Integrators who equip foundries, brick works and drinks plants need a floor-mounted six-axis handling robot. It loads machines, turns heavy parts over and stacks goods. People now do this work with hoists, slowly and with back injuries. The integrators buy on yearly frame contracts and compare offers line by line. They want a middle-priced robot that their own fitters can grease, re-zero and repair in place. About 300 a year are needed.

The robot works two shifts in a dry, dusty hall. It must hold its load when the power fails. Its controller stands in a separate cabinet. The robot bolts to floor plates that are already laid, and it is moved between cells by fork truck.

The maker has turning, milling, grinding, gear cutting, sheet-metal and welding shops. It buys castings, forgings, mouldings, extrusions, heat treatment, coatings and standard drive parts from outside.

| Need | Target or limit |
|---|---|
| Payload | 200 kg, centre of mass 200 mm ahead of the tool face |
| Reach, base axis to tool face | at least 2400 mm |
| Turn about the base | at least 280° |
| Speed, first three axes | at least 45°/s |
| Speed, last three axes | at least 80°/s |
| Repeatability | ±0.3 mm |
| Mass without load | 1200 kg |
| Supply and protection | three-phase 380 V, IP40 |
| Tool face | ISO 9409-1-125-6-M10 |
| Services at the tool | two 6 mm air lines, one 24 V signal line |
| Floor plate | eight M20 anchors in four pairs on the diagonals; each pair 458 mm from the centre, 114 mm apart |
| Fork tines | 140 × 60 mm |

**Design reasoning**

**What 200 kg at full stretch asks**

I set the shoulder axis (J2) 430 mm ahead of the base axis. The lower arm is 800 mm long, and the forearm axis lies 320 mm above the elbow. From elbow to wrist centre is then √(320² + 1148.5²) = 1192 mm, and the tool face is 277 mm further on.

At full stretch the payload alone puts 200 × 9.81 × 2.27 = 4450 N m on J2. With the links, and the load's centre still at the tool face, I estimate 8720 N m. The elbow (J3) sees 200 × 9.81 × 1.47 = 2880 N m from the payload, plus the links beyond it. The shoulder is the hard joint, so I settle it first.

**Helping the shoulder**

A size 500 cycloidal reducer is good for 5770 N m at J2's speed. Carrying 8720 N m unaided would need a larger reducer and motor. A counterweight 0.6 m behind the shoulder, giving 4700 N m, would weigh 4700 / (9.81 × 0.6) = 800 kg, which the mass limit rules out.

A spring balancer does the same work in a tube of 203 mm diameter. Its rod pulls on a lug 252 mm from J2, and the tube swings on trunnions 774 mm behind J2. From dead centre to 85° forward the rod draws out 246 mm. Three nested springs give 48 N/mm together, so the pull rises from 7 to 18.9 kN. At 85° forward the lever is 249 mm, and 18.9 × 0.249 = 4.7 kN m.

The inner spring is worked hardest: 8 × 4120 × 96 / (π × 12³) × 1.17 = 680 MPa. Neighbouring springs are wound in opposite hands so that they cannot mesh.

The worst case for the drive moves to about 35° forward, where the balancer's lever is short. I estimate 5250 N m there with the load at the tool face. Moving the load 200 mm out adds 390 N m.

**Motors and reducers**

Every joint gets a servo motor with a brake and a cycloidal reducer whose own bearings carry the link. J2 and J3 each have a reducer of this size and a 7.5 kW motor. The motor gives 48 × 192.75 × 0.8 = 7400 N m at the joint, so the reducer sets the limit. At 52°/s the motor turns at 1670 rpm, below its 2000 rpm.

The lower arm hangs on one side of both reducers, with the motors coaxial on the other side. A forked arm would need a second bearing in line at each end. I leave it out, but the tilting moment that J1's 9800 N m peak puts on these reducers has still to be checked against their rating.

J4 is chosen by tilting moment. The payload puts 1962 × 1.38 = 2710 N m across its bearing, and the forearm adds to that. The chosen unit carries 5720 N m.

J5 needs 1962 × 0.477 = 936 N m for the payload, plus a little for the wrist, against 1190 N m. J4 sees the same load when the wrist is bent square, against 1170 N m.

**Cables through a turning base**

A cable loop round the outside of a base of 300 mm radius would have to pay out 5.6 × 0.3 = 1.7 m over the full turn. I choose a hollow J1 reducer, so the cables only twist. The motor stands beside the axis and drives a centre gear, 24 teeth to 90, which gives 37.34 × 3.75 = 140 overall.

A fixed steel sleeve carries the gear's bearings and keeps grease from the cables. Two 32 mm bundles lie side by side in guards of 76 mm bore.

Further out the harness runs on the outside of the arm, where it can be replaced. It is clamped on both sides of every joint that it crosses, so no plug is flexed. The air hoses and the signal cable follow the same route to a bracket on the wrist.

**A slim wrist**

A J5 motor on its own axis would reach about 380 mm from the forearm's centre line. I lay it across a pocket in the forearm, 240 mm behind J5, and drive through a toothed belt. The side then ends at 252 mm. Peak torque pulls the belt with 3000 / (161 × 0.8) / 0.038 = 610 N. The driven shaft has two ball bearings 39.5 mm apart to take it.

The motor plate has slots with 10 mm of travel to set the belt. It is 156 mm wide, so it covers its 141 mm window by at least 2.5 mm wherever it is set; at 136 mm it would leave slits that lead to the belt. The driven pulley has no flanges, so the belt slides on from the side.

**Castings for 300 a year**

Base, turret, lower arm and elbow housing are ductile iron, sand cast with cores. At this volume patterns pay for themselves. Welded boxes of these shapes would need long welding on every piece. Casting asks for draft, rounded corners, core openings and raised pads, so that only the seats are machined.

Forearm, wrist body and belt cover are A356 aluminium, because J2 and J3 must lift them. Iron would weigh about 2.6 times as much. Hardened washers spread the load of the forearm's main screws.

The J4 ring and tool flange are turned from C45. Brackets are laser-cut S355 sheet, bent where needed. The balancer is a welded and honed steel tube with turned fittings.

**Stops**

J2 and J3 have polyurethane buffers both ways, backed by cast lugs and dogs. A blow at rated load and speed is estimated at 215 kN on J2 and 136 kN on J3, after which the buffer is renewed. J1 has a rubber buffer round an iron dog.

**Building and servicing it**

The J1 reducer, sleeve, gear and turret are joined on a bench and lowered into the base. The base stands on an open trestle, because the carrier screws go in from below. A foam strip is stuck under its rim there too. Next come the J1 motor, J2 drive, lower arm, elbow and forearm with its wrist, then the balancer. The balancer is closed in a press and pinned at the springs' dead centre. An M14 thread in its end cap takes the screw that jacks the rod out to its pin, and then a plug. The harness and connector plate go in last.

Diamond dowels clock each side of every reducer while the spigots centre it. For service, the connector plate draws out with its cable tray on a loop left in the base. The encoder battery sits outside the connector box. J1 to J5 are zeroed with 6 mm gauge pins, and J6 with a key across two grooved marks.

**Check against the brief**

- **Payload:** not yet shown, and to be tested. J2 needs about 5640 of 5770 N m with the load 200 mm out, too close for estimated link weights. The sum must be redone with the final castings, and the balancer strengthened if it fails. Acceleration draws on the 12,250 N m peak rating.
- **Reach:** met. With J2 at 85° forward, 430 + 797 + 1192 + 277 = 2696 mm, against 2400 mm.
- **Base turn:** met, 320° as drawn; the stronger J1 stop must leave at least 280°.
- **Speeds:** met. The slowest are 52°/s in the first three axes (limit 45°/s) and 94°/s in the last three (80°/s).
- **Repeatability:** to be tested.
- **Mass:** missed. I estimate 1330 kg, of which motors and reducers are 448 kg. Thinner castings are the first place to save. They must lose 130 kg, nearly a fifth of their roughly 700 kg, plus whatever the stronger J1 stop and the sleeve's grommet add, and the new walls have to be checked for stiffness and for the stops' blows.
- **380 V supply:** met; all six motors are three-phase, 380 V.
- **IP40:** missed at one place. Gaps round the bundles in the sleeve's open mouth lead to the back of the sockets. They need a grommet, and its fit round cables that twist has to be worked out. Two other ways to the sockets are closed. The base's rim is faced to end 0.7 mm under the turning reducer flange, too little for IP4X's 1 mm wire, where a plain rim would leave 6 mm, and it reaches 7 mm inside the flange's screw notches. The foam strip fills the 8 mm under the base between its feet. The balancer is plugged and needs no vent: its rod frees 0.39 of some 11 litres as it draws out, and the thinner air holds it back with less than 10 N.
- **Tool face and services:** met, with six M10 on a 125 mm circle, two fittings for 6 mm air lines and a 24 V socket.
- **Floor plate:** met, with 24 mm holes for the M20 anchors, in four pairs 458 mm out and 114 mm apart.
- **Fork tines:** met. The pockets are 160 × 87 mm, the tines 140 × 60 mm.
- **Holding without power:** every motor has a spring-applied brake; to be tested under load. J2's must be rated for at least 5640 / 192.75 = 29 N m.
- **Servicing in place:** met for greasing, with an inlet and outlet at every reducer, and for re-zeroing. Repair is missed at J1, whose reducer unscrews only from under the base. Before release its screws must be made reachable from above, or the buyers asked whether lifting the robot will do.
- **Two-shift life:** to be tested, once the reducers' life is worked out from a duty cycle.
- **Price:** not costed.

Some weak spots remain. The J1 buffer stops only a slow overrun. It cannot absorb the estimated 1550 J of the loaded arm at full speed, so the controller and brakes must prevent that. Should they fail, the arm swings on past its range. J1 therefore needs a thicker buffer, dog and base stop that take this energy and the motor's push; their size has to be worked out, and may cost some of the 40° of turn beyond the brief's 280°. J4, J5 and J6 have no hard stops and rely on the controller too. What an overrun does to the cables across J4 and J5, and to the tool's own lines across J6, has to be worked out; where it tears them, the joint needs a stop.

I haven't yet drawn the stronger J1 stop, the lighter castings or the sleeve's grommet into the model that follows. All three hold up its release: the stop for safety, the other two because the brief sets them as limits. J1's screws hold it up too, until they can be reached from above or the buyers accept lifting the robot.

design.py (build123d, millimetres) builds the pieces and their assembly, and ends with product, the parts list, where each made piece names the folder of its shop programs. Its other words: bodies: what moves as one, the first standing still; joins: how the copies of a body hold; joints: a tree, each at 0 in the pose drawn; loops: pins that close a linkage; couples: gears, screws, belts and cables; springs: their two ends; cables: drawn only; order: each copy with the way it comes from, and how far; show: about six seconds of the product at work; stands: false if it is held, hung or bolted down; mounted: what a wall, door or bench holds; carries: the load of its use; yearly: how many are made in a year; spec: the ratings, loads, sizes and flows of such a product; drives: what moves each axis; tools: tool points with their payload; unit: two parts of one bought reducer or screw; tolerances: datums, sizes and fits that matter, by piece. Part 1 of 5:

FILE: design.py
"""Six-axis handling robot for 200 kg: cast links, cycloidal reducers, AC servo motors and a spring balancer."""

import math
from collections import namedtuple
from functools import cache

from build123d import *


# ---------------------------------------------------------------- axes
SHOULDER_X, SHOULDER_Z = -430, 630
ARM_L = 800  # J2 to J3
ELBOW_RISE = 320  # J3 to the J4 line
FOREARM_L = 1148.5  # J3 to J5, along the J4 line
WRIST_L = 277  # J5 to the tool face; at full stretch the wrist centre is 2420 from J1, and the tool face 2700
J2_ANGLE, J3_ANGLE, J5_ANGLE = 27.5, 3.7, 31  # lower arm back, forearm up, wrist up

# ---------------------------------------------------------------- shop standards
PITCH = {4: 0.7, 5: 0.8, 6: 1, 8: 1.25, 10: 1.5, 12: 1.75, 14: 1.5, 16: 2, 20: 2.5}  # M14 is the fine thread of the grease plugs
CLEARANCE = {4: 4.5, 5: 5.5, 6: 6.6, 8: 9, 10: 11, 12: 13.5, 16: 17.5, 20: 22}
HEAD = {4: 7, 5: 8.5, 6: 10, 8: 13, 10: 16, 12: 18, 16: 24, 20: 30}  # ISO 4762
DRILL_POINT, JIG_POINT = 140, 118
LEAD_IN = 1
PLAY, SLIDE, GLUE_GAP, GRIP = 0.04, 0.02, 0.12, 0.03  # taken off a spigot, a ground sliding seat, a glued spigot, and the seat of a turning outer ring
DRAFT, POCKET_DRAFT, BLEND, SMALL_BLEND = 1.2, 1.5, 6, 3
SHEET, BEND_R, SHEET_CORNER = 4.76, 7, 4
PLUG_M, PLUG_L = 14, 10
CORD, RING_GROOVE = 3, 4.15  # O-rings, squeezed 13 to 23 %
FACE_RING, FACE_RING_D, FACE_RING_DEPTH = 62, 68, 2.3  # round a carrier's mouth
PORT_RING, PORT_RING_D, DUCT_D = 18, 24, 8  # round a carrier's grease port
DOWEL_D, DOWEL_L, DOWEL_HOLE = 8, 24, 13  # one clocks each side of each reducer
DOWEL_GRIP, DOWEL_DIAMOND = 0.02, (6, 10)  # its shank is p6; the diagonals of the diamond that its head is ground to
ZERO_D, ZERO_L = 6, 8  # H7 holes for the gauge pins that J1 to J5 are zeroed with

# ---------------------------------------------------------------- bought drive units inside
# Motors have the flange and shaft of their frame. Reducers have the outside diameter of their class
Motor = namedtuple("Motor", "side notch flange body cap cap_d spigot pilot pcd m shaft shaft_l key end_m rotor plugs")
LARGE_MOTOR = Motor(180, 33, 20, 360, 25, 100, 114.3, 4, 200, 12, 35, 79, (10, 8, 50), 8, 104, ((245, 40, 70), (340, 28, 50)))  # 180 frame, 114.3 spigot
SMALL_MOTOR = Motor(130, 23, 13, 157, 42, 88, 110, 4, 145, 8, 22, 50, (6, 6, 28), 6, 72, ((95, 32, 40), (177, 28, 40)))  # 130 frame, 110 spigot
Reducer = namedtuple("Reducer", "od spigot length nose flange carrier pcd screws m hollow hub motor_at gear_l")
MAIN_REDUCER = Reducer(325, 280, 137, 50, 30, 250, 304, 24, 12, 53, 50, 180, 120)  # RV 500N class: J2 and J3
J4_REDUCER = Reducer(240, 200, 100, 37, 18, 186, 222, 24, 8, 38, 35, 128, 83)  # TS 240 class: chosen for its bearing, which carries forearm, wrist and load
FOREARM_REDUCER = Reducer(221, 186, 80, 37, 18, 170, 204, 16, 8, 38, 35, 108, 68)  # RV 125N class: J5
TOOL_REDUCER = Reducer(198, 156, 70, 30, 14, 140, 176, 12, 8, 38, 35, 128, 90)  # RV 100N class: J6
MOTOR_SEAM, MOTOR_FLUTE_D, MOTOR_FLUTE_STEP = 1, 7, 14  # the seams of a motor's end bells, and the flutes of the small frame
CASE_SETBACK, CASE_WALL = 10, 6  # the case stands behind the carrier's face, and round the carrier
HUB_GAP, SHAFT_SHOULDER = 8, 6  # from a motor's face to the input gear, and to the shoulder of its shaft
CARRIER_MOUTH_D, CARRIER_MOUTH_L = 60.2, 14
J1_OD, J1_CASE_D, J1_SPIGOT, J1_CARRIER_D, J1_HOLLOW = 570, 410, 450, 360, 104  # RV 500C class
J1_FACE_Z, J1_FLANGE_Z, J1_HEAD_Z, J1_CARRIER_TOP, J1_CASE_TOP = 110, 214, 226, 250, 258
J1_PINION_D, J1_PINION_Z = 170, 217
J1_NOTCH_W = 56
J1_PORT_X, J5_PORT_Z = -120, 50  # where the grease leaves the J1 and J5 carriers

# ---------------------------------------------------------------- base
DRUM_R, DRUM_TOP_R, DRUM_Z, DRUM_H, DRUM_EDGE = 306, 281, 8, 208, 8
RIM_GAP, RIM_IN_R, RIM_OUT_R = 0.7, 246, 271  # the rim is faced to end so far under the J1 reducer's turning flange, and reaches inside the flange's notches
FLOOR_SEAL = (564, 604)  # a foam strip between the drum and the floor plate: inside and outside diameter
FOOT = [(270, 73), (474, 104), (500, 77)]  # half a foot: radius, half width
FOOT_H, FOOT_ROOT_H, FOOT_FLAT_R, FOOT_SOLE_R = 60, 74, 425, 322
FOOT_POCKET_R, FOOT_POCKET, FOOT_POCKET_H = 375, (84, 110), 36
FOOT_RIB_W, FOOT_RIB_R, FOOT_RIB_Z = 24, 362, 145
ANCHOR_R, ANCHOR_T, ANCHOR_D, ANCHOR_SPOT_D, ANCHOR_SPOT = 458, 57, 24, 44, 20
FORK_W, FORK_Y, FORK_Z, FORK_TOP, FORK_WALL, FORK_IN_Y = 202, 401, 64, 177, 13, 228
WELL_R, WELL_Y, DECK_Z, DECK_TOP = 256, 212, 85, 114
CELLAR_R, CELLAR_STEP_Z = 280, 56
NECK_X, NECK_W, NECK_Z, NECK_TOP = 365, 216, 22, 184
PORT_W, PORT_H, PORT_Z = 164, 96, 98
BASE_STOP_X, BASE_STOP_W, BASE_STOP_TOP, BASE_STOP_R = (292, 340), 130, 220, 305
DRAIN_FLAT_X, DRAIN_FLAT_W, DRAIN_FLAT_Z, DRAIN_AT = -274, 72, 118, (-8, 156)
DRAIN_BOSS, DRAIN_BOSS_TOP, DRAIN_X, CELLAR_ROOF = (44, 36), 174, -234, 82  # in the well, behind the drain plug
BOX_W, BOX_H, BOX_L, BOX_WALL, BOX_R = 200, 140, 85, 4, 8
# A bulkhead housing: its length, its screws and its cut-out along that length, and its fields of contacts as (middle, rows, columns, pitch, pin)
Socket = namedtuple("Socket", "length screws cutout fields")
POWER_SOCKET = Socket(140, 130, 112, ((22, 3, 3, 10, 4), (-14, 4, 5, 5.5, 2.5), (-37, 4, 3, 4.5, 1.6)))  # Han 24 B
SIGNAL_SOCKET = Socket(113, 103, 86, ((0, 6, 12, 4.5, 1.6),))  # Han 16 B
SOCKET_W, SOCKET_H, SOCKET_SCREWS, SOCKET_CUTOUT, SOCKET_Y = 43, 29, 32, 35, 35
EARTH_AT = (-68, -57)  # on the connector plate and on the base behind it

# ---------------------------------------------------------------- turret
RING_R, RING_Z, RING_TOP = 301, 240, 268
TOOTH_R, TOOTH_Z, STOP_TOOTH_Z = 288, 216, 198
TEETH = [(180, 28, TOOTH_Z), (180, 9, STOP_TOOTH_Z), *((middle, 12, TOOTH_Z) for middle in (-98, -80, 98, 80))]  # skirt: middle and width in degrees, lower edge
J1_DOG_W, J1_DOG_H, J1_DOG_L, J1_CAP_SIDE, J1_CAP_FRONT, J1_CAP_SEAT = 28, 44, 22, 12, 9, 4  # the iron dog of the J1 stop, and the buffer that lies round it
J1_ZERO_AT = (0, 293)  # through the ring into the top of the far fork pocket
TURRET_NECK_R, GEAR_ROOM_R, FLOOR_Z, FLOOR_TOP = 250, 220, 304, 332
FLOOR = [(-358, 60), (-358, -110), (-255, -178), (-178, -300), (250, -300), (262, 40), (150, 270), (-70, 270), (-215, 165)]
GUSSET_Y, GUSSET_T = (50, -26, -102), 16
HUB_R = 189
UPRIGHT_Y, UPRIGHT_BACK_Y, UPRIGHT_TOE_X, UPRIGHT_HEEL_X = -118, 12, -332, -195
UPRIGHT_PARTING_Y = -65  # the upright and its lugs are widest here, where their cores meet
UPRIGHT_POCKETS, UPRIGHT_POCKET_L, UPRIGHT_POCKET_R, UPRIGHT_RIM = ((-480, -394), (-378, -328), (-312, -272), (-256, -211)), 85, 8, 16
TOP_LUG, TOP_LUG_Y, TOP_LUG_HOLE = [(-43, 170), (-12.5, 263), (12.5, 263), (43, 170)], (-78, -52), (6, 250)  # from J2; the hole's diameter and height
FRONT_LUG, FRONT_LUG_Y = [(-600, 638), (-690, 638), (-690, 604), (-575, 512)], (UPRIGHT_Y, UPRIGHT_PARTING_Y)
J2_ZERO_Y, J2_ZERO_RISE, J2_ZERO_LEAN = (-140, -95), 15, 30  # on the backs of the arm's hub and the upright, in line with the arm leaning so far forward
J2_BACK_STOP, J2_BACK_LUG = 37.5, [(133, 120), (133, 268), (168, 268), (250, 105), (222, 25), (178, 40)]  # the angle at which the arm's dog meets the back buffer, and its lug as the arm then sees it
PIVOT_X, BALANCER_Y, PIVOT_Z = 344, -160, 619
CHEEK_IN, CHEEK_OUT, CHEEK_BOSS, CHEEK_R = 122, 156, 162, 80  # from the balancer's middle plane; the cast faces stand 5 clear of its bosses, and the pins' shoulders locate it
CHEEK_FRONT_X, CHEEK_NOOK_X, CHEEK_LOW_Z, CHEEK_HEEL_X, CHEEK_NOSE_R, CHEEK_SWEEP_R = -178, 212, 472, 250, 105, 190
CHEEK_RIM, CHEEK_POCKET, BEAM_POCKET, CHEEK_BLEND = 26, 9, 17, 10
BEAM_TOP, BEAM_WINDOW = 695, (-130, 130, 505)
BEAM_LUG_X, BEAM_LUG_W, BEAM_LUG_TOP = 72, 34, 728
FILLERS, FILLER_AF, FILLER_H = [(-128, -158), (-104, -176)], 17, 25  # J1's grease filler and its vent
CHEEK_PADS = [(-42, 441, 64, 62), (258, 390, 54, 68)]  # x, z, width, height
J1_MODULE, J1_PINION_TEETH, J1_GEAR_TEETH, J1_BACKLASH = 3, 24, 90, 0.15
J1_MOTOR_ANGLE, J1_MOTOR_Z = 75, 345
J1_CENTRES = J1_MODULE * (J1_PINION_TEETH + J1_GEAR_TEETH) / 2
J1_MOTOR_AT = (J1_CENTRES * math.cos(math.radians(J1_MOTOR_ANGLE)), J1_CENTRES * math.sin(math.radians(J1_MOTOR_ANGLE)))
GEAR_Z, GEAR_W, GEAR_PILOT = 268, 28, 4  # the reducer's centre pinion enters the gear and centres it
SLEEVE_D, SLEEVE_BORE, SLEEVE_STEP_D, SLEEVE_FLANGE_D, SLEEVE_FLANGE, SLEEVE_TOP = 100, 86, 104, 156, 8, 335
SLEEVE_RING_Z, SLEEVE_WAY_D = 190, 160
SLEEVE_BEARING = (100, 125, 13)  # 61820
GUARD_D, GUARD_H, GUARD_BORE, GUARD_NECK = 124, 6, 76, 12

# ---------------------------------------------------------------- lower arm (origin on J2, z along the arm)
ELBOW_HUB_R, ARM_BOW_R, ARM_WALL, ARM_EDGE_R = 154, 1320, 14, 7
ARM_PARTING_Y = -207
J2_FACE_Y, J3_FACE_Y = UPRIGHT_Y - MAIN_REDUCER.nose, -147  # the carriers' faces
ARM_OUTER = [(-265, -200), (-265, 150), (-288, 225), (-288, 545), (-254, 665), (-217, 965)]  # y, z
ARM_INNER = [(-112, 965), (-112, 745), (-160, 735), (-204, 590), (-204, 245), (-121, 75), (-121, -200)]
ARM_BLEND_R = 160
HUB_WEB, HUB_PILOT, HUB_FLOOR, HUB_RIB, HUB_CENTRE = 36, 7, 42, 52, 32  # heights over the carrier's face; the pilot reaches back behind it
HUB_RING_R, HUB_CENTRE_R, HUB_RIB_W = 68, 52, 20
SHOULDER_RECESS_R, ELBOW_RECESS_R, SHOULDER_ROOM_R, ELBOW_ROOM_R, RECESS_DRAFT = 168, 132, 166, 138, 8
CLUSTER_BIG_R, CLUSTER_SMALL_R, CLUSTER_BIG_STEP, CLUSTER_SMALL_STEP = 86, 116, 20, 12.5
CLUSTER_IN_R, CLUSTER_OUT_R, CLUSTER_HALF = 71, 128, 37
J2_CLUSTER, J3_CLUSTER = 30, 90
LUG_X, LUG_Z, LUG_R, LUG_Y, LUG_WEB_Y, LUG_BOSS_Y, LUG_BOSS_R = 250, -28, 57, (-262, -190), -205, -270, 50
ARM_PAD_Y, ARM_PADS, ARM_PAD = -295, [(24, 232), (8, 600)], (112, 38)
LIFT_BOSS_Z, LIFT_BOSS_Y, LIFT_BOSS_X, LIFT_BOSS_D = 345, -246, -130, 46
ARM_WINDOWS, ARM_WINDOW_D = (340, 475), 96  # core prints
# Each dog and its lugs cover the whole buffer. A blow at rated load and speed is 215 kN on J2's and 136 kN on J3's: under 300 MPa in dogs and lugs, and the buffer is then renewed.
J2_DOG, J2_DOG_Y = (64, 242, 80, 50), -84  # x, z, width, height
J3_DOG, J3_DOG_Y = (31, 574, 70, 50), -36
J3_ZERO_Y = (-160, -70)  # on the backs of the arm's hub and the elbow's barrel, in line at J3 = 0

# ---------------------------------------------------------------- elbow housing (origin on J3)
BARREL_R, ELBOW_BACK_Y = 181, 90
ELBOW_Y = J3_FACE_Y + MAIN_REDUCER.nose
J4_R, J4_FACE_X, J4_BACK_X, ELBOW_FLARE_R, ELBOW_SHOULDER_Z = 146, -188, -45, 125, 360
J4_CARRIER_X = J4_FACE_X - J4_REDUCER.flange - J4_REDUCER.nose
J4_MOTOR_X = J4_CARRIER_X + J4_REDUCER.motor_at
MOTOR_RECESS_R, J4_POCKET_R, ELBOW_WALL = 150, 118, 18
WINDOW_Y, WINDOW_W, WINDOW_Z, WINDOW_L = (31, -48), 42, (72, 162), 75
ELBOW_LUG, ELBOW_LUG_Y = [(-170, 0), (-238, 0), (-240, 36), (-170, 80)], (-96, -38)
J3_BACK_STOP, J3_BACK_LUG = 107.5, [(95, -140), (95, -248), (125, -248), (165, -125), (140, -90)]  # as for J2
J4_ZERO_X = (-165, -215)  # on the far sides of the elbow and the J4 ring, in line at J4 = 0
EAR_X, EAR_T, EAR_W, EAR_TOP = (-156, -82), 20, 168, 160
ELBOW_PAD_X, ELBOW_PAD_Y, CLAMP_PAD, CLAMP_PAD_Z = -88, -149, (44, 72), -6
BACK_PAD_AT, BACK_PAD_SLOPE, BACK_PAD = (72, 100, 220), 53, (76, 28, 26)  # on the far wall's back, for the clamp of the J3 and J4 leads

# ---------------------------------------------------------------- J4 ring and forearm (origin on the J4 line, over J3)
RING_BACK_X, ROOT_X, ROOT_SEAT_X, RING_WEB, RING_SKIRT_D, ROOT_PILOT_D, ROOT_PILOT = -190, -280, -321, 19, 246, 200, 5
RING_WELL_D, RING_WELL, RING_PORT_ANGLE = 56, 15, 210  # J4's grease leaves the carrier's mouth by this well and a duct to a plug in the ring's far side
CONE = [(-280, 147), (-322, 147, 60), (-408, 104, 230), (-530, 96, 900), (-690, 106, 500), (-770, 105)]  # x, radius, blend
CONE_ROOM = [(-265, 88), (-380, 88), (-470, 83), (-680, 83), (-780, 78)]
ROOT_SCREW_R, ROOT_SCREW_HALF, SCALLOP_D, SCALLOP_L = 131, 15, 26, 70
ROOT_SPOT_D, ROOT_SPOT, ROOT_NOTCH = 25, 2, 8  # the washers' seats are milled from the side, which leaves a notch
WASHERS = {8: (8.4, 16, 1.6), 10: (10.5, 20, 2), 12: (13, 24, 2.5)}  # ISO 7089, 300 HV
HEAD_X, HEAD_R, HEAD_DRAFT = -790, 120, 3
CHEEK_Y, COVER_Y, J5_FACE_Y, BELT_FLOOR_Y, POCKET_FLOOR_Y = 124, 224, 158, 182, 164
RIM = [(-1030, 240), (-1000, 92, 30), (-875, 36, 90), (-812, -128, 70), (-640, -128)]  # x, y, radius
RIM_EDGE_R = 13
POCKET_X, POCKET_R, POCKET_CORNER = -981, 82, 14
BELT_ROOM_R, BELT_CENTRES = 92, 240
J5_MOTOR_X = -FOREARM_L + BELT_CENTRES
FOREARM_PAD_X, FOREARM_PAD_Y = -680, -130
COVER_EDGE_R, COVER_H, COVER_WALL, COVER_RIM, COVER_BOSS_R, COVER_SEAT = 7, 28, 5, 8, 11, 15
MOTOR_PLATE, MOTOR_PLATE_T, MOTOR_PLATE_SCREWS, MOTOR_TRAVEL, MOTOR_WINDOW = (156, 174), 12.7, (56, 153), 10, (141, 135)  # the plate covers the window wherever it is set
PULLEY_TEETH, BELT_PITCH, BELT_W, BELT_Y = 30, 8, 30, 217  # HTD 8M: J5's peak torque pulls with 610 N
J5_DRAIN_Y, J5_ZERO_Y = 169, (140, 92)  # on top of the cheek; on top of the cheek and the wrist's hub, in line at J5 = 0
CARTRIDGE_D, CARTRIDGE_Y, CARTRIDGE_FLANGE_D, CARTRIDGE_FLANGE, CARTRIDGE_PCD, CARTRIDGE_NOSE_D = 60, 147, 90, 12, 76, 62
# The bearings stand 39.5 apart and the belt pulls 24.5 outside them: 990 N on the 6205 and 380 N on the 6005, for 20000 h at full pull and speed.
J5_BEARING, PULLEY_BEARING, PULLEY_BEARING_Y, J5_END_PLAY = (25, 47, 12), (25, 52, 15), 185, 0.1  # 6005 and 6205
J5_SEAL, J5_SEAL_Y = (30, 42, 7), 168  # between the bearings

# ---------------------------------------------------------------- wrist (origin on J5)
WRIST_HUB_R, WRIST_FLOOR_Y, WRIST_WALL = 118, 68, 12
WRIST_Y = J5_FACE_Y - FOREARM_REDUCER.nose
J6_CARRIER_X = -240
J6_FACE_X = J6_CARRIER_X + TOOL_REDUCER.nose + TOOL_REDUCER.flange
J6_MOTOR_X = J6_CARRIER_X + TOOL_REDUCER.motor_at
J6_SEAT_X, HOLDER_X, HOLDER_D, HOLDER_L = J6_CARRIER_X + TOOL_REDUCER.length + 2, J6_MOTOR_X - 7, 116, 16  # the J6 input seal sits in a holder
J6_PAD, J6_PAD_H = 122, 3  # the motor's machined seat stands proud of the cast wall, which its corners clear
WRIST_NOSE = [(J6_FACE_X, 100), (-150, 100, 3), (-141, 90, 3), (-133, 90, 3), (-124, 120, 6), (-85, 121), (0, 115)]  # x, radius
SCOOP = [(-85, -140), (-85, -80, 40), (58, 58, 120), (140, 62)]  # x, y, radius
WRIST_HUB_Y = -9
J5_FILL_Y, J5_WELL_R, J5_WELL_D, J5_WELL = 80, 80, 24, 3.5  # a well in the seat's floor leads the grease in behind the reducer
WRIST_PAD, WRIST_PAD_Y = (-116, 20, 46, 88), -124  # x, z, width, height
MARK, MARK_SCREWS, MARK_FLAT_R, WRIST_MARK_X, FLANGE_MARK_X = (13, 24), 13, 98.8, -187, -225  # the J6 zero marks
MARK_GROOVE = (5, 2)  # at J6 = 0 a gauge key drops into the grooves of both marks
FLANGE_D, FLANGE_BACK_X, FLANGE_STEP_X, FLANGE_SKIRT_D = 200, -211, -251, 192
FLANGE_ROOM_D, FLANGE_ROOM, FLANGE_WELL_D, FLANGE_WELL, FLANGE_PLUG_Z = 160, 20, 36, 25.5, 22
TOOL_FACE_D, TOOL_PILOT_D, TOOL_PILOT, TOOL_PCD = 160, 80, 8, 125  # ISO 9409-1-125-6-M10: 160 h8 outside, 80 H7 centring bore, 10 H7 dowel hole

# ---------------------------------------------------------------- balancer (origin on the trunnions, z toward the rod eye)
TUBE_D, TUBE_WALL, TUBE_BACK, TUBE_FRONT = 203, 8, -287, 355  # the piston's band stays 19 from the end cap, clear of its weld
TUBE_BORE, TUBE_SEAT_D = 187.8, 202.2  # ground for the flange; honed right through, and faced with the flange, once flange, bosses and saddle are welded on, before the end cap
SQUARE, SQUARE_CORNER, TUBE_FLANGE_T, FRONT_PLATE_T, SQUARE_SCREWS = 216, 24, 30, 18, (62, 93)
END_CAP_T, END_CAP_SPIGOT, END_CAP_BOSS_D, END_CAP_BOSS = 8, 4, 28, 8
TRUNNION_FLOAT, EYE_FLOAT = 0.8, 0.3  # end play on each side
BOSS_D, BOSS_IN, BOSS_OUT = 60, 97, 117  # the bosses stand on flats, so that the bore stays whole
PIVOT_D, PIVOT_SEAT_D, PIVOT_L, PIVOT_PLAY, PIVOT_GRIP = 40, 47, 18, 0.01, 0.06  # HK4018-RS on an h6 journal
PIVOT_BORE = PIVOT_SEAT_D - 0.02  # the middle of N6, the seat that a drawn cup needs
ROD_D, ROD_L, EYE_R, EYE_W, EYE_SHANK, EYE_NECK = 45, 680, 40, 40, 70, 46  # eye and piston seat on the rod's ends, which are ground square
ROD_FLATS, ROD_FLAT_Z, ROD_FLAT_L = 41, -20, 24  # a spanner holds the rod while the eye and the piston's screw are torqued
GUIDE_D, GUIDE_FLANGE_D, GUIDE_FLANGE, GUIDE_NOSE, GUIDE_L, GUIDE_BUSH_D, GUIDE_BUSH_L = 66, 124, 10, 8, 30, 50, 40
PISTON_D, PISTON_T, PISTON_HUB, PISTON_WEB, PISTON_PILOT = 187, 18, 22, 13, 32  # the rod seats on the hub, inside the springs
BAND_T, BAND_W, BAND_Z = 1.5, 10, -14  # the guide band that carries the piston in the bore
MANDREL_D, MANDREL_BORE, MANDREL_L = 80, 60, 315  # it guides the inner spring, and stays clear of the rod guide with J2's forward buffer crushed
Spring = namedtuple("Spring", "wire outer coils free")
# Together 48 N/mm and 7 to 18.9 kN, at 685 MPa at most. The outer and middle springs are too stout to buckle in their travel.
OUTER_SPRING, MIDDLE_SPRING, INNER_SPRING = Spring(18, 184, 13.5, 805), Spring(16, 144, 16, 705), Spring(12, 108, 22, 735)
TRUNNION_D, TRUNNION_CAP_D, TRUNNION_CAP, TRUNNION_BOSS_D, TRUNNION_BOSS, TRUNNION_PCD = 60, 144, 10, 62, 12, 124
ROD_PIN_D, ROD_PIN_CAP_D, ROD_PIN_CAP, ROD_PIN_PCD = 45, 88, 8, 70
SADDLE, SADDLE_Z, SADDLE_TOP = (110, 31.75, 24), -37, 113

# ---------------------------------------------------------------- clamps, brackets, buffers
CLAMP_W, CLAMP_T, CLAMP_H, CLAMP_BORE, CLAMP_SCREWS, CLAMP_SEAT = 72, 28, 42, 42, 57, 35.5
BUNDLE_D, ELBOW_BUNDLE_D, FOREARM_BUNDLE_D, WRIST_BUNDLE_D = 32, 27, 22, 21  # the bores that grip, a little under their sleeved bundles
INSERT_L, CONDUIT_SEAT = 24, 8  # the J4 conduit enters its two clamps so far, and their inserts are shorter
WEAR_RING_D, WEAR_RING_L = 60, 30
WRIST_CLAMP, WRIST_CLAMP_SCREWS, WRIST_CLAMP_SEAT, WRIST_CLAMP_AT, TOOL_PLATE_TAIL = (44, 20, 23), 33, 20.5, (-70, -38), 82  # on the tool plate's tail
FLOOR_CLAMPS = [(135, -119, -127), (-125, 105, 55)]  # on the turret's floor as x, y, angle
TRAY_Z, TRAY_DROP, TRAY_L, TRAY_W, TRAY_SCREWS, TRAY_GAP, TRAY_CLAMP = 77, 20, 148, 148, 130, (65, 100), (130, 38)  # it carries the base's two clamps behind the connector plate
BUFFER, BUFFER_SCREWS, BUFFER_SEAT = (44, 32, 28), 22, 6  # the screws' heads lie 14 under the face
ARM_PLATE_SCREWS, ARM_PLATE_CLAMP = 80, (-75, -37)
FLAG_SCREWS, FLAG_CLAMP = 34, (-18, 72)
DOGLEG_X, DOGLEG_OUT, DOGLEG_CLAMP, DOGLEG_SCREWS = 36, 60, (58, -54), (16, 44)
STRAP_L, STRAP_W, STRAP_ANGLE, STRAP_LEG, STRAP_SCREWS = 72, 72, 45, 44, 46
STAND_Z, STAND_H, STAND_W, STAND_CLAMP, STAND_SCREWS = -30, 96, 44, (-68, 44), 22
TOOL_PLATE_X, TOOL_PLATE_H, TOOL_PLATE_W, TOOL_PLATE_SCREWS = -31, 74, 100, 44
TOOL_PORTS = [(-30, 32, 14.2), (2, 54, 14.2), (30, 36, 16.2)]  # across, height, hole: two air fittings and the signal socket


# ---------------------------------------------------------------- planes and patterns
def near(y, x=0, z=0):
    """The plane at y that faces -y; its axes are x and z."""
    return Plane((x, y, z), (1, 0, 0), (0, -1, 0))


def far(y, x=0, z=0):
    """The plane at y that faces +y."""
    return Plane((x, y, z), (1, 0, 0), (0, 1, 0))


def ahead(x, y=0, z=0):
    """The plane at x that faces -x."""
    return Plane((x, y, z), (0, -1, 0), (-1, 0, 0))


def behind(x, y=0, z=0):
    """The plane at x that faces +x; its axes are y and z."""
    return Plane((x, y, z), (0, 1, 0), (1, 0, 0))


def above(z, x=0, y=0):
    return Plane((x, y, z), (1, 0, 0), (0, 0, 1))


def below(z, x=0, y=0):
    return Plane((x, y, z), (1, 0, 0), (0, 0, -1))


def radial(r, angle, x, y, z):
    """The plane that faces outward on a barrel about y, at that angle above its back."""
    c, s = polar(1, angle)
    return Plane((x + r * c, y, z + r * s), (0, 1, 0), (c, 0, s))


def back_of(plane):
    return Plane(plane.origin, plane.x_dir, -plane.z_dir)


def polar(r, angle):
    return r * math.cos(math.radians(angle)), r * math.sin(math.radians(angle))


def swung(points, angle, x=0, z=0):
    """Points in x and z, turned about y and then shifted."""
    c, s = polar(1, angle)
    return [(x + u * c + v * s, z + v * c - u * s) for u, v in points]


def ring(pcd, count, start=None):
    start = 180 / count if start is None else start
    return [polar(pcd / 2, start + k * 360 / count) for k in range(count)]


def grid(w, h):
    return sorted({(i * w / 2, j * h / 2) for i in (-1, 1) for j in (-1, 1)})


def cluster(r, count, step, first):
    return [polar(r, first + 120 * k + (i - (count - 1) / 2) * step) for k in range(3) for i in range(count)]


def tangent(centre, r, point, side):
    """Where a line from the point touches the circle."""
    dx, dy = point[0] - centre[0], point[1] - centre[1]
    x, y = polar(r, math.degrees(math.atan2(dy, dx) + side * math.acos(r / math.hypot(dx, dy))))
    return centre[0] + x, centre[1] + y


CENTRE = [(0, 0)]
SMALL_CLUSTER, BIG_CLUSTER = (CLUSTER_SMALL_R, 6, CLUSTER_SMALL_STEP), (CLUSTER_BIG_R, 2, CLUSTER_BIG_STEP)
J1_CASE_RING, J1_CARRIER_RING, GEAR_RING, SLEEVE_RING = ring(536, 20, 0), ring(300, 16), ring(148, 6), ring(140, 4)
FOREARM_RING, TOOL_RING = ring(144, 12), ring(104, 12)
J1_CASE_DOWEL, J1_CARRIER_DOWEL, FOREARM_DOWEL, TOOL_DOWEL, HUB_DOWEL_R = polar(268, 9), (150, 0), (72, 0), (-52, 0), 100
ROOT_RING = [polar(ROOT_SCREW_R, 90 * k + s * ROOT_SCREW_HALF) for k in range(4) for s in (-1, 1)]
SQUARE_RING = grid(*(2 * v for v in SQUARE_SCREWS)) + grid(*(2 * v for v in SQUARE_SCREWS[::-1]))
GUIDE_RING, BOX_RING = ring(98, 4, 0), grid(BOX_W - 24, BOX_H - 24)
MANDREL_RING, AIR_RING = ring((MANDREL_D + MANDREL_BORE) / 2, 3), ring(MIDDLE_SPRING.outer + 2, 3, 0)
COVER_RING = [(x0 + x, z) for x0, angles in ((-FOREARM_L, (90, 150, 210, 270)), (HEAD_X, (-90, -30, 30, 90))) for x, z in (polar(HEAD_R - 15, a) for a in angles)]

# Joint frames: the origin lies on the carrier's face, and z points from the case to the carrier.
J2_FRAME, J3_FRAME = near(J2_FACE_Y, SHOULDER_X, SHOULDER_Z), near(J3_FACE_Y)
J4_FRAME, J5_FRAME, J6_FRAME = ahead(J4_CARRIER_X, 0, ELBOW_RISE), far(J5_FACE_Y), ahead(J6_CARRIER_X)
SHOULDER_HUB, ELBOW_HUB, J5_CHEEK = near(J2_FACE_Y), near(J3_FACE_Y, 0, ARM_L), far(J5_FACE_Y, -FOREARM_L)

# ---------------------------------------------------------------- machined holes and seats
# kind: "drill" goes through, "tap" is blind, "thread" is tapped through, "duct" is drilled blind, "step" is the wide start of a deep duct, "spot" has a flat floor, "ream" is a blind dowel hole, "gauge" is reamed to its point, "pin" is reamed through,
# "seat" is bored to H7 with a lead-in, "bore" is the same and goes through. The plane lies on the mouth and faces the tool.
Cut = namedtuple("Cut", "kind plane at d depth")


def dowel(plane, at):
    return Cut("ream", plane, [at], DOWEL_D, DOWEL_HOLE)


def zero_hole(plane):
    return Cut("gauge", plane, CENTRE, ZERO_D, ZERO_L)


def case_cuts(frame, unit, sunk):
    """Seat, screw and dowel holes for a reducer's case; its flange may lie sunk in the housing."""
    face = frame.offset(-unit.nose - unit.flange)
    cuts = {"spigot": Cut("seat", face, CENTRE, unit.spigot, unit.length - unit.nose - unit.flange + 2), "case": Cut("tap", face, ring(unit.pcd, unit.screws), unit.m, 23 if unit.m == 12 else 19),
            "case dowel": dowel(face, (unit.pcd / 2, 0))}
    return {"flange": Cut("seat", frame.offset(-unit.nose), CENTRE, unit.od + 2, unit.flange), **cuts} if sunk else cuts


def motor_cuts(frame, unit, motor, seal, ports):
    """Pilot, seal seat, way for the input gear, screw holes and grease ports for a motor behind its reducer."""
    face = back_of(frame.offset(-unit.motor_at))
    wall = unit.motor_at - unit.length - 2
    return {"grease": Cut("thread", face, ports, PLUG_M, wall), "pilot": Cut("seat", face, CENTRE, motor.spigot, motor.pilot + 1), "seal": Cut("seat", face.offset(-motor.pilot - 1), CENTRE, seal[1], seal[2] + 6),
            "shaft way": Cut("bore", face.offset(-motor.pilot - 7 - seal[2]), CENTRE, unit.hub + 8, wall - motor.pilot - 7 - seal[2]), "motor": Cut("tap", face, ring(motor.pcd, 4), motor.m, 23 if motor.m == 12 else 19)}


def hub_cuts(name, frame, first):
    seat = frame.offset(HUB_WEB)
    return {name + " pilot": Cut("seat", back_of(frame.offset(-HUB_PILOT)), CENTRE, MAIN_REDUCER.carrier, HUB_PILOT),
            name + " small": Cut("drill", seat, cluster(*SMALL_CLUSTER, first), CLEARANCE[12], HUB_WEB), name + " big": Cut("drill", seat, cluster(*BIG_CLUSTER, first), CLEARANCE[16], HUB_WEB),
            name + " dowel": dowel(back_of(frame), polar(HUB_DOWEL_R, -first - 60)),
            name + " ring": Cut("spot", back_of(frame), CENTRE, FACE_RING_D, FACE_RING_DEPTH), name + " plug": Cut("thread", frame.offset(HUB_CENTRE), CENTRE, PLUG_M, HUB_CENTRE - FACE_RING_DEPTH)}


LARGE_SEAL, SMALL_SEAL, SLEEVE_SEAL = (50, 72, 8), (35, 52, 7), (100, 120, 12)
LARGE_PORTS, SMALL_PORTS = [(0, 112)], [(80, 0)]  # beside the motors
NEAR_BOSS_Y, FAR_BOSS_Y = BALANCER_Y - CHEEK_BOSS, BALANCER_Y + CHEEK_BOSS
CHEEK_PARTING_Y, BEAM_PARTING_Y = BALANCER_Y - (CHEEK_IN + CHEEK_OUT) / 2, BALANCER_Y + CHEEK_IN + 2 * CHEEK_POCKET
ANCHORS = [(x + u, y + v) for a in (45, 135, 225, 315) for x, y in [polar(ANCHOR_R, a)] for u, v in (polar(ANCHOR_T, a + 90), polar(ANCHOR_T, a - 90))]
J1_BUFFER, J2_BUFFER = ahead(-RING_R + 2, 0, STOP_TOOTH_Z + J1_DOG_H / 2), above(FRONT_LUG[1][1], FRONT_LUG[1][0] + BUFFER[0] / 2, FRONT_LUG_Y[0] + BUFFER[1] / 2)
J3_BUFFER = Plane((J3_DOG[0] - J3_DOG[2] / 2, J3_DOG_Y - BUFFER[1] / 2 - 2, J3_DOG[1]), (0, 0, 1), (-1, 0, 0))
J3_BACK_BUFFER = Plane((J3_DOG[0] + J3_DOG[2] / 2, J3_BUFFER.origin.Y, J3_DOG[1]), (0, 0, -1), (1, 0, 0))
J2_BACK_BUFFER = Plane(Pos(SHOULDER_X, 0, SHOULDER_Z) * Rot(0, J2_BACK_STOP, 0) * Plane((J2_BACK_LUG[0][0], J2_BUFFER.origin.Y, J2_DOG[1]), (0, 0, 1), (-1, 0, 0)).location)
BUFFER_HOLES, J1_CAP_HOLES = grid(BUFFER_SCREWS, 0), grid(0, BUFFER_SCREWS)
TRAY_AT = Plane((NECK_X + BOX_L, 0, TRAY_Z), (0, 0, -1), (-1, 0, 0))
BACK_CLAMP_AT = Plane(Pos(BACK_PAD_AT) * Rot(0, BACK_PAD_SLOPE, 0))
FLOOR_CLAMP_AT = [Plane((x, y, FLOOR_TOP), (*polar(1, angle), 0), (0, 0, 1)) for x, y, angle in FLOOR_CLAMPS]
DOGLEG_AT, STRAP_AT = near(NEAR_BOSS_Y, *CHEEK_PADS[0][:2]), near(NEAR_BOSS_Y, CHEEK_PADS[1][0] + 8, CHEEK_PADS[1][1])
ARM_PLATE_AT = [near(ARM_PAD_Y, *at) for at in ARM_PADS]
STAND_AT = near(J3_FACE_Y - HUB_CENTRE, 0, ARM_L + STAND_Z)
ELBOW_FLAG_AT, FOREARM_FLAG_AT = near(ELBOW_PAD_Y, ELBOW_PAD_X, ELBOW_RISE + CLAMP_PAD_Z), near(FOREARM_PAD_Y, FOREARM_PAD_X, CLAMP_PAD_Z)
TOOL_PLATE_AT = near(WRIST_PAD_Y, WRIST_PAD[0] + 8, WRIST_PAD[1])
WRIST_MARK, FLANGE_MARK = below(-MARK_FLAT_R, WRIST_MARK_X), Plane((0, -MARK_FLAT_R, J6_CARRIER_X - FLANGE_MARK_X), (0, 0, 1), (0, -1, 0))

BASE_CUTS = {
    "anchor spot": Cut("spot", above(FOOT_H), ANCHORS, ANCHOR_SPOT_D, ANCHOR_SPOT),
    "anchor": Cut("drill", above(FOOT_H - ANCHOR_SPOT), ANCHORS, ANCHOR_D, FOOT_H - ANCHOR_SPOT),
    "pilot": Cut("seat", above(DECK_TOP), CENTRE, J1_CARRIER_D, DECK_TOP - J1_FACE_Z),
    "sleeve way": Cut("bore", above(J1_FACE_Z), CENTRE, SLEEVE_WAY_D, J1_FACE_Z - DECK_Z),
    "carrier": Cut("drill", below(DECK_Z), J1_CARRIER_RING, CLEARANCE[16], J1_FACE_Z - DECK_Z),
    "dowel": dowel(above(J1_FACE_Z), J1_CARRIER_DOWEL),
    "zero": zero_hole(above(FORK_TOP, *J1_ZERO_AT)),
    "box": Cut("tap", behind(NECK_X, 0, PORT_Z), BOX_RING, 6, 15),
    "earth": Cut("tap", behind(NECK_X, 0, PORT_Z), [EARTH_AT], 4, 8),
    # J1's grease goes in through the turret's floor, down through the reducer, out of the carrier's port, and by a hose under the deck to the drain plug.
    "port ring": Cut("spot", above(J1_FACE_Z, J1_PORT_X, DRAIN_AT[0]), CENTRE, PORT_RING_D, FACE_RING_DEPTH),
    "port": Cut("thread", below(DECK_Z, J1_PORT_X, DRAIN_AT[0]), CENTRE, PLUG_M, J1_FACE_Z - DECK_Z - FACE_RING_DEPTH),
    "hose": Cut("tap", below(CELLAR_ROOF, DRAIN_X, DRAIN_AT[0]), CENTRE, PLUG_M, 13),
    "riser": Cut("duct", below(CELLAR_ROOF + 16, DRAIN_X, DRAIN_AT[0]), CENTRE, DUCT_D, DRAIN_AT[1] - CELLAR_ROOF - 10),
    "drain": Cut("tap", ahead(DRAIN_FLAT_X, *DRAIN_AT), CENTRE, PLUG_M, 13),
    "drain duct": Cut("duct", ahead(DRAIN_FLAT_X + 16, *DRAIN_AT), CENTRE, DUCT_D - 2, DRAIN_X - DRAIN_FLAT_X - 16),
}
TURRET_CUTS = {
    "J1 spigot": Cut("seat", below(RING_Z), CENTRE, J1_SPIGOT, J1_CASE_TOP - RING_Z + 2),
    "J1 case": Cut("tap", below(RING_Z), J1_CASE_RING, 12, 19),
    "J1 dowel": dowel(below(RING_Z), J1_CASE_DOWEL),
    "J1 zero": Cut("pin", below(RING_Z, *J1_ZERO_AT), CENTRE, ZERO_D, RING_TOP - RING_Z),
    "J2 zero": zero_hole(radial(HUB_R, J2_ZERO_RISE + J2_ZERO_LEAN, SHOULDER_X, J2_ZERO_Y[1], SHOULDER_Z)),
    "top lug": Cut("drill", near(TOP_LUG_Y[0], SHOULDER_X, SHOULDER_Z + TOP_LUG_HOLE[1]), CENTRE, TOP_LUG_HOLE[0], TOP_LUG_Y[1] - TOP_LUG_Y[0]),
    "sleeve seal": Cut("seat", below(FLOOR_Z), CENTRE, SLEEVE_SEAL[1], SLEEVE_SEAL[2] + 1),
    "sleeve way": Cut("bore", below(FLOOR_Z + SLEEVE_SEAL[2] + 1), CENTRE, SLEEVE_D + 6, FLOOR_TOP - FLOOR_Z - SLEEVE_SEAL[2] - 1),
    "J1 pilot": Cut("bore", above(J1_MOTOR_Z, *J1_MOTOR_AT), CENTRE, LARGE_MOTOR.spigot, J1_MOTOR_Z - FLOOR_Z),
    "J1 motor": Cut("tap", above(J1_MOTOR_Z, *J1_MOTOR_AT), ring(LARGE_MOTOR.pcd, 4), 12, 23),
    "J1 fill": Cut("thread", above(FLOOR_TOP), FILLERS, 10, FLOOR_TOP - FLOOR_Z),
    **case_cuts(J2_FRAME, MAIN_REDUCER, True), **motor_cuts(J2_FRAME, MAIN_REDUCER, LARGE_MOTOR, LARGE_SEAL, LARGE_PORTS),
    "near trunnion": Cut("bore", near(NEAR_BOSS_Y, PIVOT_X, PIVOT_Z), CENTRE, TRUNNION_D, CHEEK_BOSS - CHEEK_IN),
    "far trunnion": Cut("bore", far(FAR_BOSS_Y, PIVOT_X, PIVOT_Z), CENTRE, TRUNNION_D, CHEEK_BOSS - CHEEK_IN),
    "near cap": Cut("tap", near(NEAR_BOSS_Y, PIVOT_X, PIVOT_Z), ring(TRUNNION_PCD, 4, 0), 8, 18),
    "far cap": Cut("tap", far(FAR_BOSS_Y, PIVOT_X, PIVOT_Z), ring(TRUNNION_PCD, 4, 0), 8, 18),
    "dogleg": Cut("tap", DOGLEG_AT, grid(*DOGLEG_SCREWS), 6, 15),
    "strap": Cut("tap", STRAP_AT, grid(0, STRAP_SCREWS), 8, 16),
    "J1 buffer": Cut("tap", J1_BUFFER.offset(J1_DOG_L), J1_CAP_HOLES, 5, 10),
    "J2 buffer": Cut("tap", J2_BUFFER, BUFFER_HOLES, 8, 17),
    "J2 back buffer": Cut("tap", J2_BACK_BUFFER, BUFFER_HOLES, 8, 17),
    **{f"clamp {k + 1}": Cut("tap", plane, grid(CLAMP_SCREWS, 0), 4, 12) for k, plane in enumerate(FLOOR_CLAMP_AT)},
}
ARM_CUTS = {
    **hub_cuts("J2", SHOULDER_HUB, J2_CLUSTER), **hub_cuts("J3", ELBOW_HUB, J3_CLUSTER),
    "pin": Cut("bore", near(LUG_BOSS_Y, LUG_X, LUG_Z), CENTRE, ROD_PIN_D, LUG_Y[1] - LUG_BOSS_Y),
    "pin cap": Cut("tap", near(LUG_BOSS_Y, LUG_X, LUG_Z), ring(ROD_PIN_PCD, 4, 0), 8, 20),
    "lower plate": Cut("tap", ARM_PLATE_AT[0], grid(ARM_PLATE_SCREWS, 0), 8, 16),
    "upper plate": Cut("tap", ARM_PLATE_AT[1], grid(ARM_PLATE_SCREWS, 0), 8, 16),
    "stand": Cut("tap", STAND_AT, grid(STAND_SCREWS, 0), 8, 16),
    "lifting eye": Cut("tap", ahead(LIFT_BOSS_X, LIFT_BOSS_Y, LIFT_BOSS_Z), CENTRE, 12, 16),
    "buffer": Cut("tap", J3_BUFFER, BUFFER_HOLES, 8, 17),
    "back buffer": Cut("tap", J3_BACK_BUFFER, BUFFER_HOLES, 8, 17),
    "J2 zero": zero_hole(radial(HUB_R - 1, J2_ZERO_RISE, 0, J2_ZERO_Y[0], 0)),
    "J3 zero": zero_hole(behind(ELBOW_HUB_R, J3_ZERO_Y[0], ARM_L)),
}

ELBOW_CUTS = {
    **{"J3 " + k: v for k, v in (case_cuts(J3_FRAME, MAIN_REDUCER, True) | motor_cuts(J3_FRAME, MAIN_REDUCER, LARGE_MOTOR, LARGE_SEAL, LARGE_PORTS)).items()},
    **{"J4 " + k: v for k, v in (case_cuts(J4_FRAME, J4_REDUCER, False) | motor_cuts(J4_FRAME, J4_REDUCER, SMALL_MOTOR, SMALL_SEAL, SMALL_PORTS)).items()},
    "flag": Cut("tap", ELBOW_FLAG_AT, grid(0, FLAG_SCREWS), 8, 16),
    "clamp": Cut("tap", BACK_CLAMP_AT, grid(CLAMP_SCREWS, 0), 4, 12),
    "J3 zero": zero_hole(behind(BARREL_R - 1, J3_ZERO_Y[1])),
    "J4 zero": zero_hole(far(J4_R - 1, J4_ZERO_X[0], ELBOW_RISE)),
}
FOREARM_CUTS = {
    "root": Cut("drill", behind(ROOT_X), ROOT_RING, CLEARANCE[12], ROOT_X - ROOT_SEAT_X),
    "root dowel": dowel(behind(ROOT_X), polar(ROOT_SCREW_R, 135)),
    "head room": Cut("seat", near(CHEEK_Y, -FOREARM_L), CENTRE, FOREARM_REDUCER.od - 2, 8),
    "nose room": Cut("seat", near(CHEEK_Y + 8, -FOREARM_L), CENTRE, FOREARM_REDUCER.carrier + 2 * CASE_WALL + 6, J5_FACE_Y - CHEEK_Y - 12),
    "pilot": Cut("seat", near(J5_FACE_Y - 4, -FOREARM_L), CENTRE, FOREARM_REDUCER.carrier, 4),
    "cartridge bore": Cut("bore", far(BELT_FLOOR_Y, -FOREARM_L), CENTRE, CARTRIDGE_D, BELT_FLOOR_Y - J5_FACE_Y),
    "carrier": Cut("drill", far(BELT_FLOOR_Y, -FOREARM_L), FOREARM_RING, CLEARANCE[10], BELT_FLOOR_Y - J5_FACE_Y),
    "cartridge": Cut("tap", far(BELT_FLOOR_Y, -FOREARM_L), ring(CARTRIDGE_PCD, 4, 0), 5, 12.5),
    "motor plate": Cut("thread", far(BELT_FLOOR_Y, J5_MOTOR_X), grid(*MOTOR_PLATE_SCREWS), 8, BELT_FLOOR_Y - POCKET_FLOOR_Y),
    "cover": Cut("tap", far(COVER_Y), COVER_RING, 6, 14),
    "flag": Cut("tap", FOREARM_FLAG_AT, grid(0, FLAG_SCREWS), 8, 18),
    "dowel": dowel(near(J5_FACE_Y, -FOREARM_L), FOREARM_DOWEL),
    "zero": zero_hole(above(HEAD_R - 4, -FOREARM_L, J5_ZERO_Y[0])),
    # J5's grease goes in under the wrist's hub, through the reducer, and out of the carrier's port to a plug on top of the cheek.
    "port ring": Cut("spot", near(J5_FACE_Y, -FOREARM_L, J5_PORT_Z), CENTRE, PORT_RING_D, FACE_RING_DEPTH),
    "port": Cut("duct", near(J5_FACE_Y + FACE_RING_DEPTH, -FOREARM_L, J5_PORT_Z), CENTRE, DUCT_D + 2, 14),
    "drain": Cut("tap", above(HEAD_R - 2.5, -FOREARM_L, J5_DRAIN_Y), CENTRE, PLUG_M, 13),
    "drain duct": Cut("duct", above(HEAD_R - 18, -FOREARM_L, J5_DRAIN_Y), CENTRE, DUCT_D, HEAD_R - 18 - J5_PORT_Z),
}
WRIST_CUTS = {
    **{"J5 " + k: v for k, v in case_cuts(J5_FRAME, FOREARM_REDUCER, True).items()},
    **{"J6 " + k: v for k, v in case_cuts(J6_FRAME, TOOL_REDUCER, False).items()},
    "J6 holder": Cut("seat", ahead(J6_SEAT_X), CENTRE, HOLDER_D, HOLDER_X - J6_SEAT_X),
    "J6 pilot": Cut("drill", ahead(HOLDER_X), CENTRE, SMALL_MOTOR.spigot, J6_MOTOR_X - HOLDER_X),
    "J6 motor": Cut("tap", behind(J6_MOTOR_X), ring(SMALL_MOTOR.pcd, 4), 8, 19),
    "tool plate": Cut("tap", TOOL_PLATE_AT, grid(0, TOOL_PLATE_SCREWS), 6, 11),
    "mark": Cut("tap", WRIST_MARK, grid(0, MARK_SCREWS), 4, 9),
    "J5 zero": zero_hole(above(WRIST_HUB_R, 0, J5_ZERO_Y[1])),
    "J5 well": Cut("spot", far(J5_FACE_Y - FOREARM_REDUCER.length - 2, 0, -J5_WELL_R), CENTRE, J5_WELL_D, J5_WELL),
    "J5 fill": Cut("thread", below(-WRIST_HUB_R, 0, J5_FILL_Y), CENTRE, PLUG_M, WRIST_HUB_R - FOREARM_REDUCER.spigot / 2 + 5),
    "J6 fill": Cut("tap", below(-WRIST_NOSE[0][1], -161), CENTRE, PLUG_M, 13),
    "J6 duct": Cut("drill", below(-WRIST_NOSE[0][1] + 16, -161), CENTRE, 8, 28),
}


def cutter(cut):
    """The room that one hole or seat takes, with its mouth on z = 0."""
    r, depth = cut.d / 2, cut.depth
    if cut.kind in ("tap", "ream"):
        core, more = ((cut.d - PITCH[cut.d]) / 2, 2 * PITCH[cut.d]) if cut.kind == "tap" else (r - 0.1, 1)
        wall = [(r, 0), (r, -depth), (core, -depth), (core, -depth - more), (0, -depth - more - core / math.tan(math.radians(DRILL_POINT / 2)))]
    elif cut.kind in ("duct", "gauge", "step"):
        wall = [(r, 0), (r, -depth), (0, -depth - r / math.tan(math.radians((DRILL_POINT if cut.kind == "duct" else JIG_POINT) / 2)))]
    elif cut.kind in ("seat", "bore"):
        wall = [(r + LEAD_IN, 0), (r, -LEAD_IN), (r, -depth), (0, -depth)]
    else:
        wall = [(r, 0), (r, -depth), (0, -depth)]
    return turned([(0, 0), *wall])


def rooms(cuts):
    return [cut.plane.location * Pos(*at) * tool for cut in cuts.values() for tool in [cutter(cut)] for at in cut.at]


def outline(points, radius=0):
    """A polygon that faces +z, whichever way its points run. A third number rounds that corner."""
    area = sum(a[0] * b[1] - a[1] * b[0] for a, b in zip(points, [*points[1:], points[0]]))
    with BuildSketch() as sketch:
        with BuildLine():
            Polyline(*(p[:2] for p in (points if area > 0 else points[::-1])), close=True)
        make_face()
        if radius:
            fillet(sketch.vertices(), radius)
        for x, y, r in (p for p in points if len(p) == 3):
            fillet(sketch.vertices().sort_by_distance((x, y, 0))[0], r)
    return sketch.sketch


def turned(profile):
    """A profile of (radius, z), revolved about z."""
    with BuildPart() as part:
        revolve(Plane.XZ * outline(profile), Axis.Z)
    return part.part


def slab(sketch, y0, y1, taper=0):
    """A sketch in x and z, extruded from y0 to y1."""
    with BuildPart() as prism:
        extrude(sketch, abs(y1 - y0), dir=(0, 0, 1), taper=taper)
        if y1 > y0:
            mirror(about=Plane.XY, mode=Mode.REPLACE)
    with BuildPart() as part:
        add(near(y0) * prism.part)
    return part.part


def pad(x, z, w, h, r=6):
    with BuildSketch() as sketch:
        with Locations((x, z)):
            RectangleRounded(w, h, r)
    return sketch.sketch


def disc(r, x=0, z=0):
    with BuildSketch() as sketch:
        with Locations((x, z)):
            Circle(r)
    return sketch.sketch


def drafted(sketch, parting, y0, y1):
    """A sketch in x and z on the parting plane, drawn in with the pattern's draft toward y0 and y1."""
    with BuildPart() as part:
        add([slab(sketch, parting, y, DRAFT) for y in (y0, y1)])
    return part.part


def rounded(solid, axis, end, radius):
    """A block, or the room of a pocket, with the edges at its first (0) or last (-1) end along the axis rounded."""
    with BuildPart() as part:
        add(solid)
        fillet(part.edges().group_by(axis)[end], radius)
    return part.part


def bevelled(room, end):
    """The room of a pocket along y, with the edges of its floor bevelled."""
    with BuildPart() as part:
        add(room)
        chamfer(part.edges().group_by(Axis.Y)[end], SMALL_BLEND)
    return part.part


def boss(sketch, top, root):
    """A pad that has the sketch's size on its top face and widens toward its root."""
    with BuildSketch() as wide:
        add(sketch)
        offset(amount=abs(top - root) * math.tan(math.radians(2 * DRAFT)))
    return slab(wide.sketch, root, top, 2 * DRAFT)


# ================================================================ castings
@cache
def base_foot():
    with BuildPart() as foot:
        extrude(above(DRUM_Z) * outline(FOOT + [(r, -t) for r, t in FOOT[::-1]], 10), FOOT_ROOT_H, taper=2)
        root, tip = FOOT[0][0] - 1, FOOT[-1][0] + 1
        add(slab(outline([(root, 0), (root, FOOT_ROOT_H), (FOOT_FLAT_R, FOOT_H, 100), (tip, FOOT_H), (tip, 0)]), -FORK_W, FORK_W), mode=Mode.INTERSECT)
        fillet(foot.edges(Select.NEW), 5)
        with BuildSketch():
            add(outline(FOOT + [(r, -t) for r, t in FOOT[::-1]], 10))
            split(bisect_by=behind(FOOT_SOLE_R))
        extrude(amount=DRUM_Z)
        with BuildSketch(above(FOOT_H - 10, DRUM_TOP_R)):
            RectangleRounded(2 * (FOOT_RIB_R - DRUM_TOP_R) + 40, FOOT_RIB_W + 3, 6)
        rib = extrude(amount=FOOT_RIB_Z - FOOT_H + 10, taper=DRAFT, mode=Mode.PRIVATE)
        add(rib & slab(outline([(FOOT[0][0], 0), (FOOT_RIB_R + 10, 0), (FOOT_RIB_R + 10, FOOT_H), (DRUM_TOP_R + 5, FOOT_RIB_Z - 1), (FOOT[0][0], FOOT_RIB_Z - 1)]), -FORK_W, FORK_W))
    return foot.part


@cache
def base_drum():
    """What the pattern of the base forms: drum, feet and the flat for the drain plug."""
    with BuildPart() as drum:
        add(turned([(0, DRUM_Z), (DRUM_R, DRUM_Z), (DRUM_TOP_R, DRUM_H - DRUM_EDGE), (DRUM_TOP_R - DRUM_EDGE, DRUM_H), (0, DRUM_H)]))
        with PolarLocations(0, 4, 45):
            add(base_foot())
        fillet(drum.edges(Select.NEW).filter_by(lambda e: e.center().Z > DRUM_Z + 1), BLEND)
        with BuildSketch(above(DRAIN_FLAT_Z, DRAIN_FLAT_X - DRAIN_FLAT_W / 2, DRAIN_AT[0] / 3)):
            RectangleRounded(DRAIN_FLAT_W, DRAIN_FLAT_W, 5)
        extrude(amount=DRUM_H - DRAIN_FLAT_Z, mode=Mode.SUBTRACT)
    return drum.part


@cache
def base_casting():
    with BuildPart() as base:
        add(base_drum())
        fork_h = FORK_TOP - FORK_Z
        with BuildSketch(behind(0, 0, FORK_Z + fork_h / 2)):
            RectangleRounded(2 * FORK_Y, fork_h, 8)
        forks = extrude(amount=FORK_W / 2, both=True, mode=Mode.PRIVATE)
        add(rounded(rounded(forks, Axis.X, 0, BLEND), Axis.X, -1, BLEND))
        fillet(base.edges(Select.NEW), BLEND)
        with BuildSketch(behind(WELL_Y, 0, (NECK_Z + NECK_TOP) / 2)):
            RectangleRounded(NECK_W, NECK_TOP - NECK_Z, 12)
        extrude(amount=NECK_X - WELL_Y)
        fillet(base.edges(Select.NEW), BLEND)
        with BuildSketch(above(NECK_TOP, sum(BASE_STOP_X) / 2)):  # J1 stop
            RectangleRounded(BASE_STOP_X[1] - BASE_STOP_X[0], BASE_STOP_W, 5)
        extrude(amount=BASE_STOP_TOP - NECK_TOP, taper=DRAFT)
        fillet(base.faces(Select.LAST).filter_by(Plane.XY, reverse=True).edges().group_by(Axis.Z)[0].sort_by(Axis.X).sort_by(Axis.Y), SMALL_BLEND)
        extrude(above(STOP_TOOTH_Z - 5) * (disc(BASE_STOP_R) - disc(BASE_STOP_X[0] - 3)), BASE_STOP_TOP, mode=Mode.SUBTRACT)  # the turret's skirt passes inside the stop
        with BuildSketch(behind(0, 0, FORK_Z + fork_h / 2)):  # pockets for a lift truck's forks
            with GridLocations(FORK_Y - FORK_WALL + FORK_IN_Y, 1, 2, 1):
                RectangleRounded(FORK_Y - FORK_WALL - FORK_IN_Y, fork_h - 2 * FORK_WALL, 14)
        extrude(amount=DRUM_R, both=True, mode=Mode.SUBTRACT)
        with BuildSketch(mode=Mode.PRIVATE) as well:
            Circle(WELL_R)
            Rectangle(2 * WELL_R + 2, 2 * WELL_Y, mode=Mode.INTERSECT)
            fillet(well.vertices().filter_by(lambda v: abs(v.Y) > 1), 30)
        add(rounded(extrude(above(DECK_TOP) * well.sketch, DRUM_H - DECK_TOP, mode=Mode.PRIVATE), Axis.Z, 0, BLEND), mode=Mode.SUBTRACT)
        add(rounded(extrude(above(DECK_TOP) * pad(DRAIN_X - 4, DRAIN_AT[0], DRAIN_BOSS[0], DRAIN_BOSS[1], 8), DRAIN_BOSS_TOP - DECK_TOP, mode=Mode.PRIVATE), Axis.Z, -1, SMALL_BLEND))
        add(rounded(extrude(well.sketch, CELLAR_ROOF, mode=Mode.PRIVATE), Axis.Z, -1, BLEND), mode=Mode.SUBTRACT)
        add(turned([(0, 0), (CELLAR_R, 0), (CELLAR_R - 4, CELLAR_STEP_Z, 16), (0, CELLAR_STEP_Z)]), mode=Mode.SUBTRACT)
        extrude(disc(J1_CARRIER_D / 2), DECK_Z, mode=Mode.SUBTRACT)
        with BuildSketch(behind(WELL_Y + 10, 0, PORT_Z)):
            RectangleRounded(PORT_W, PORT_H, 16)
        extrude(amount=NECK_X, mode=Mode.SUBTRACT)
        with BuildSketch():
            with PolarLocations(FOOT_POCKET_R, 4, 45):
                RectangleRounded(*FOOT_POCKET, 20)
        add(rounded(extrude(amount=FOOT_POCKET_H, taper=5, mode=Mode.PRIVATE), Axis.Z, -1, BLEND), mode=Mode.SUBTRACT)
        rim_top = J1_FLANGE_Z - RIM_GAP
        add(turned([(RIM_IN_R, rim_top), (RIM_OUT_R, rim_top), (RIM_OUT_R, DRUM_H - 2), (WELL_R + 2, DRUM_H - 15), (RIM_IN_R, DRUM_H - 3)]))
    return base.part


def make_base():
    with BuildPart() as base:
        add(base_casting())
        add(rooms(BASE_CUTS), mode=Mode.SUBTRACT)
    return base.part


def softened(wall, side, radius, foot=FLOOR_TOP + 1):
    """A wall with the edges of its near (0) or far (-1) face rounded, down to its foot."""
    with BuildPart() as part:
        add(wall)
        fillet(part.faces().sort_by(Axis.Y)[side].edges().filter_by(lambda e: e.center().Z > foot), radius)
    return part.part
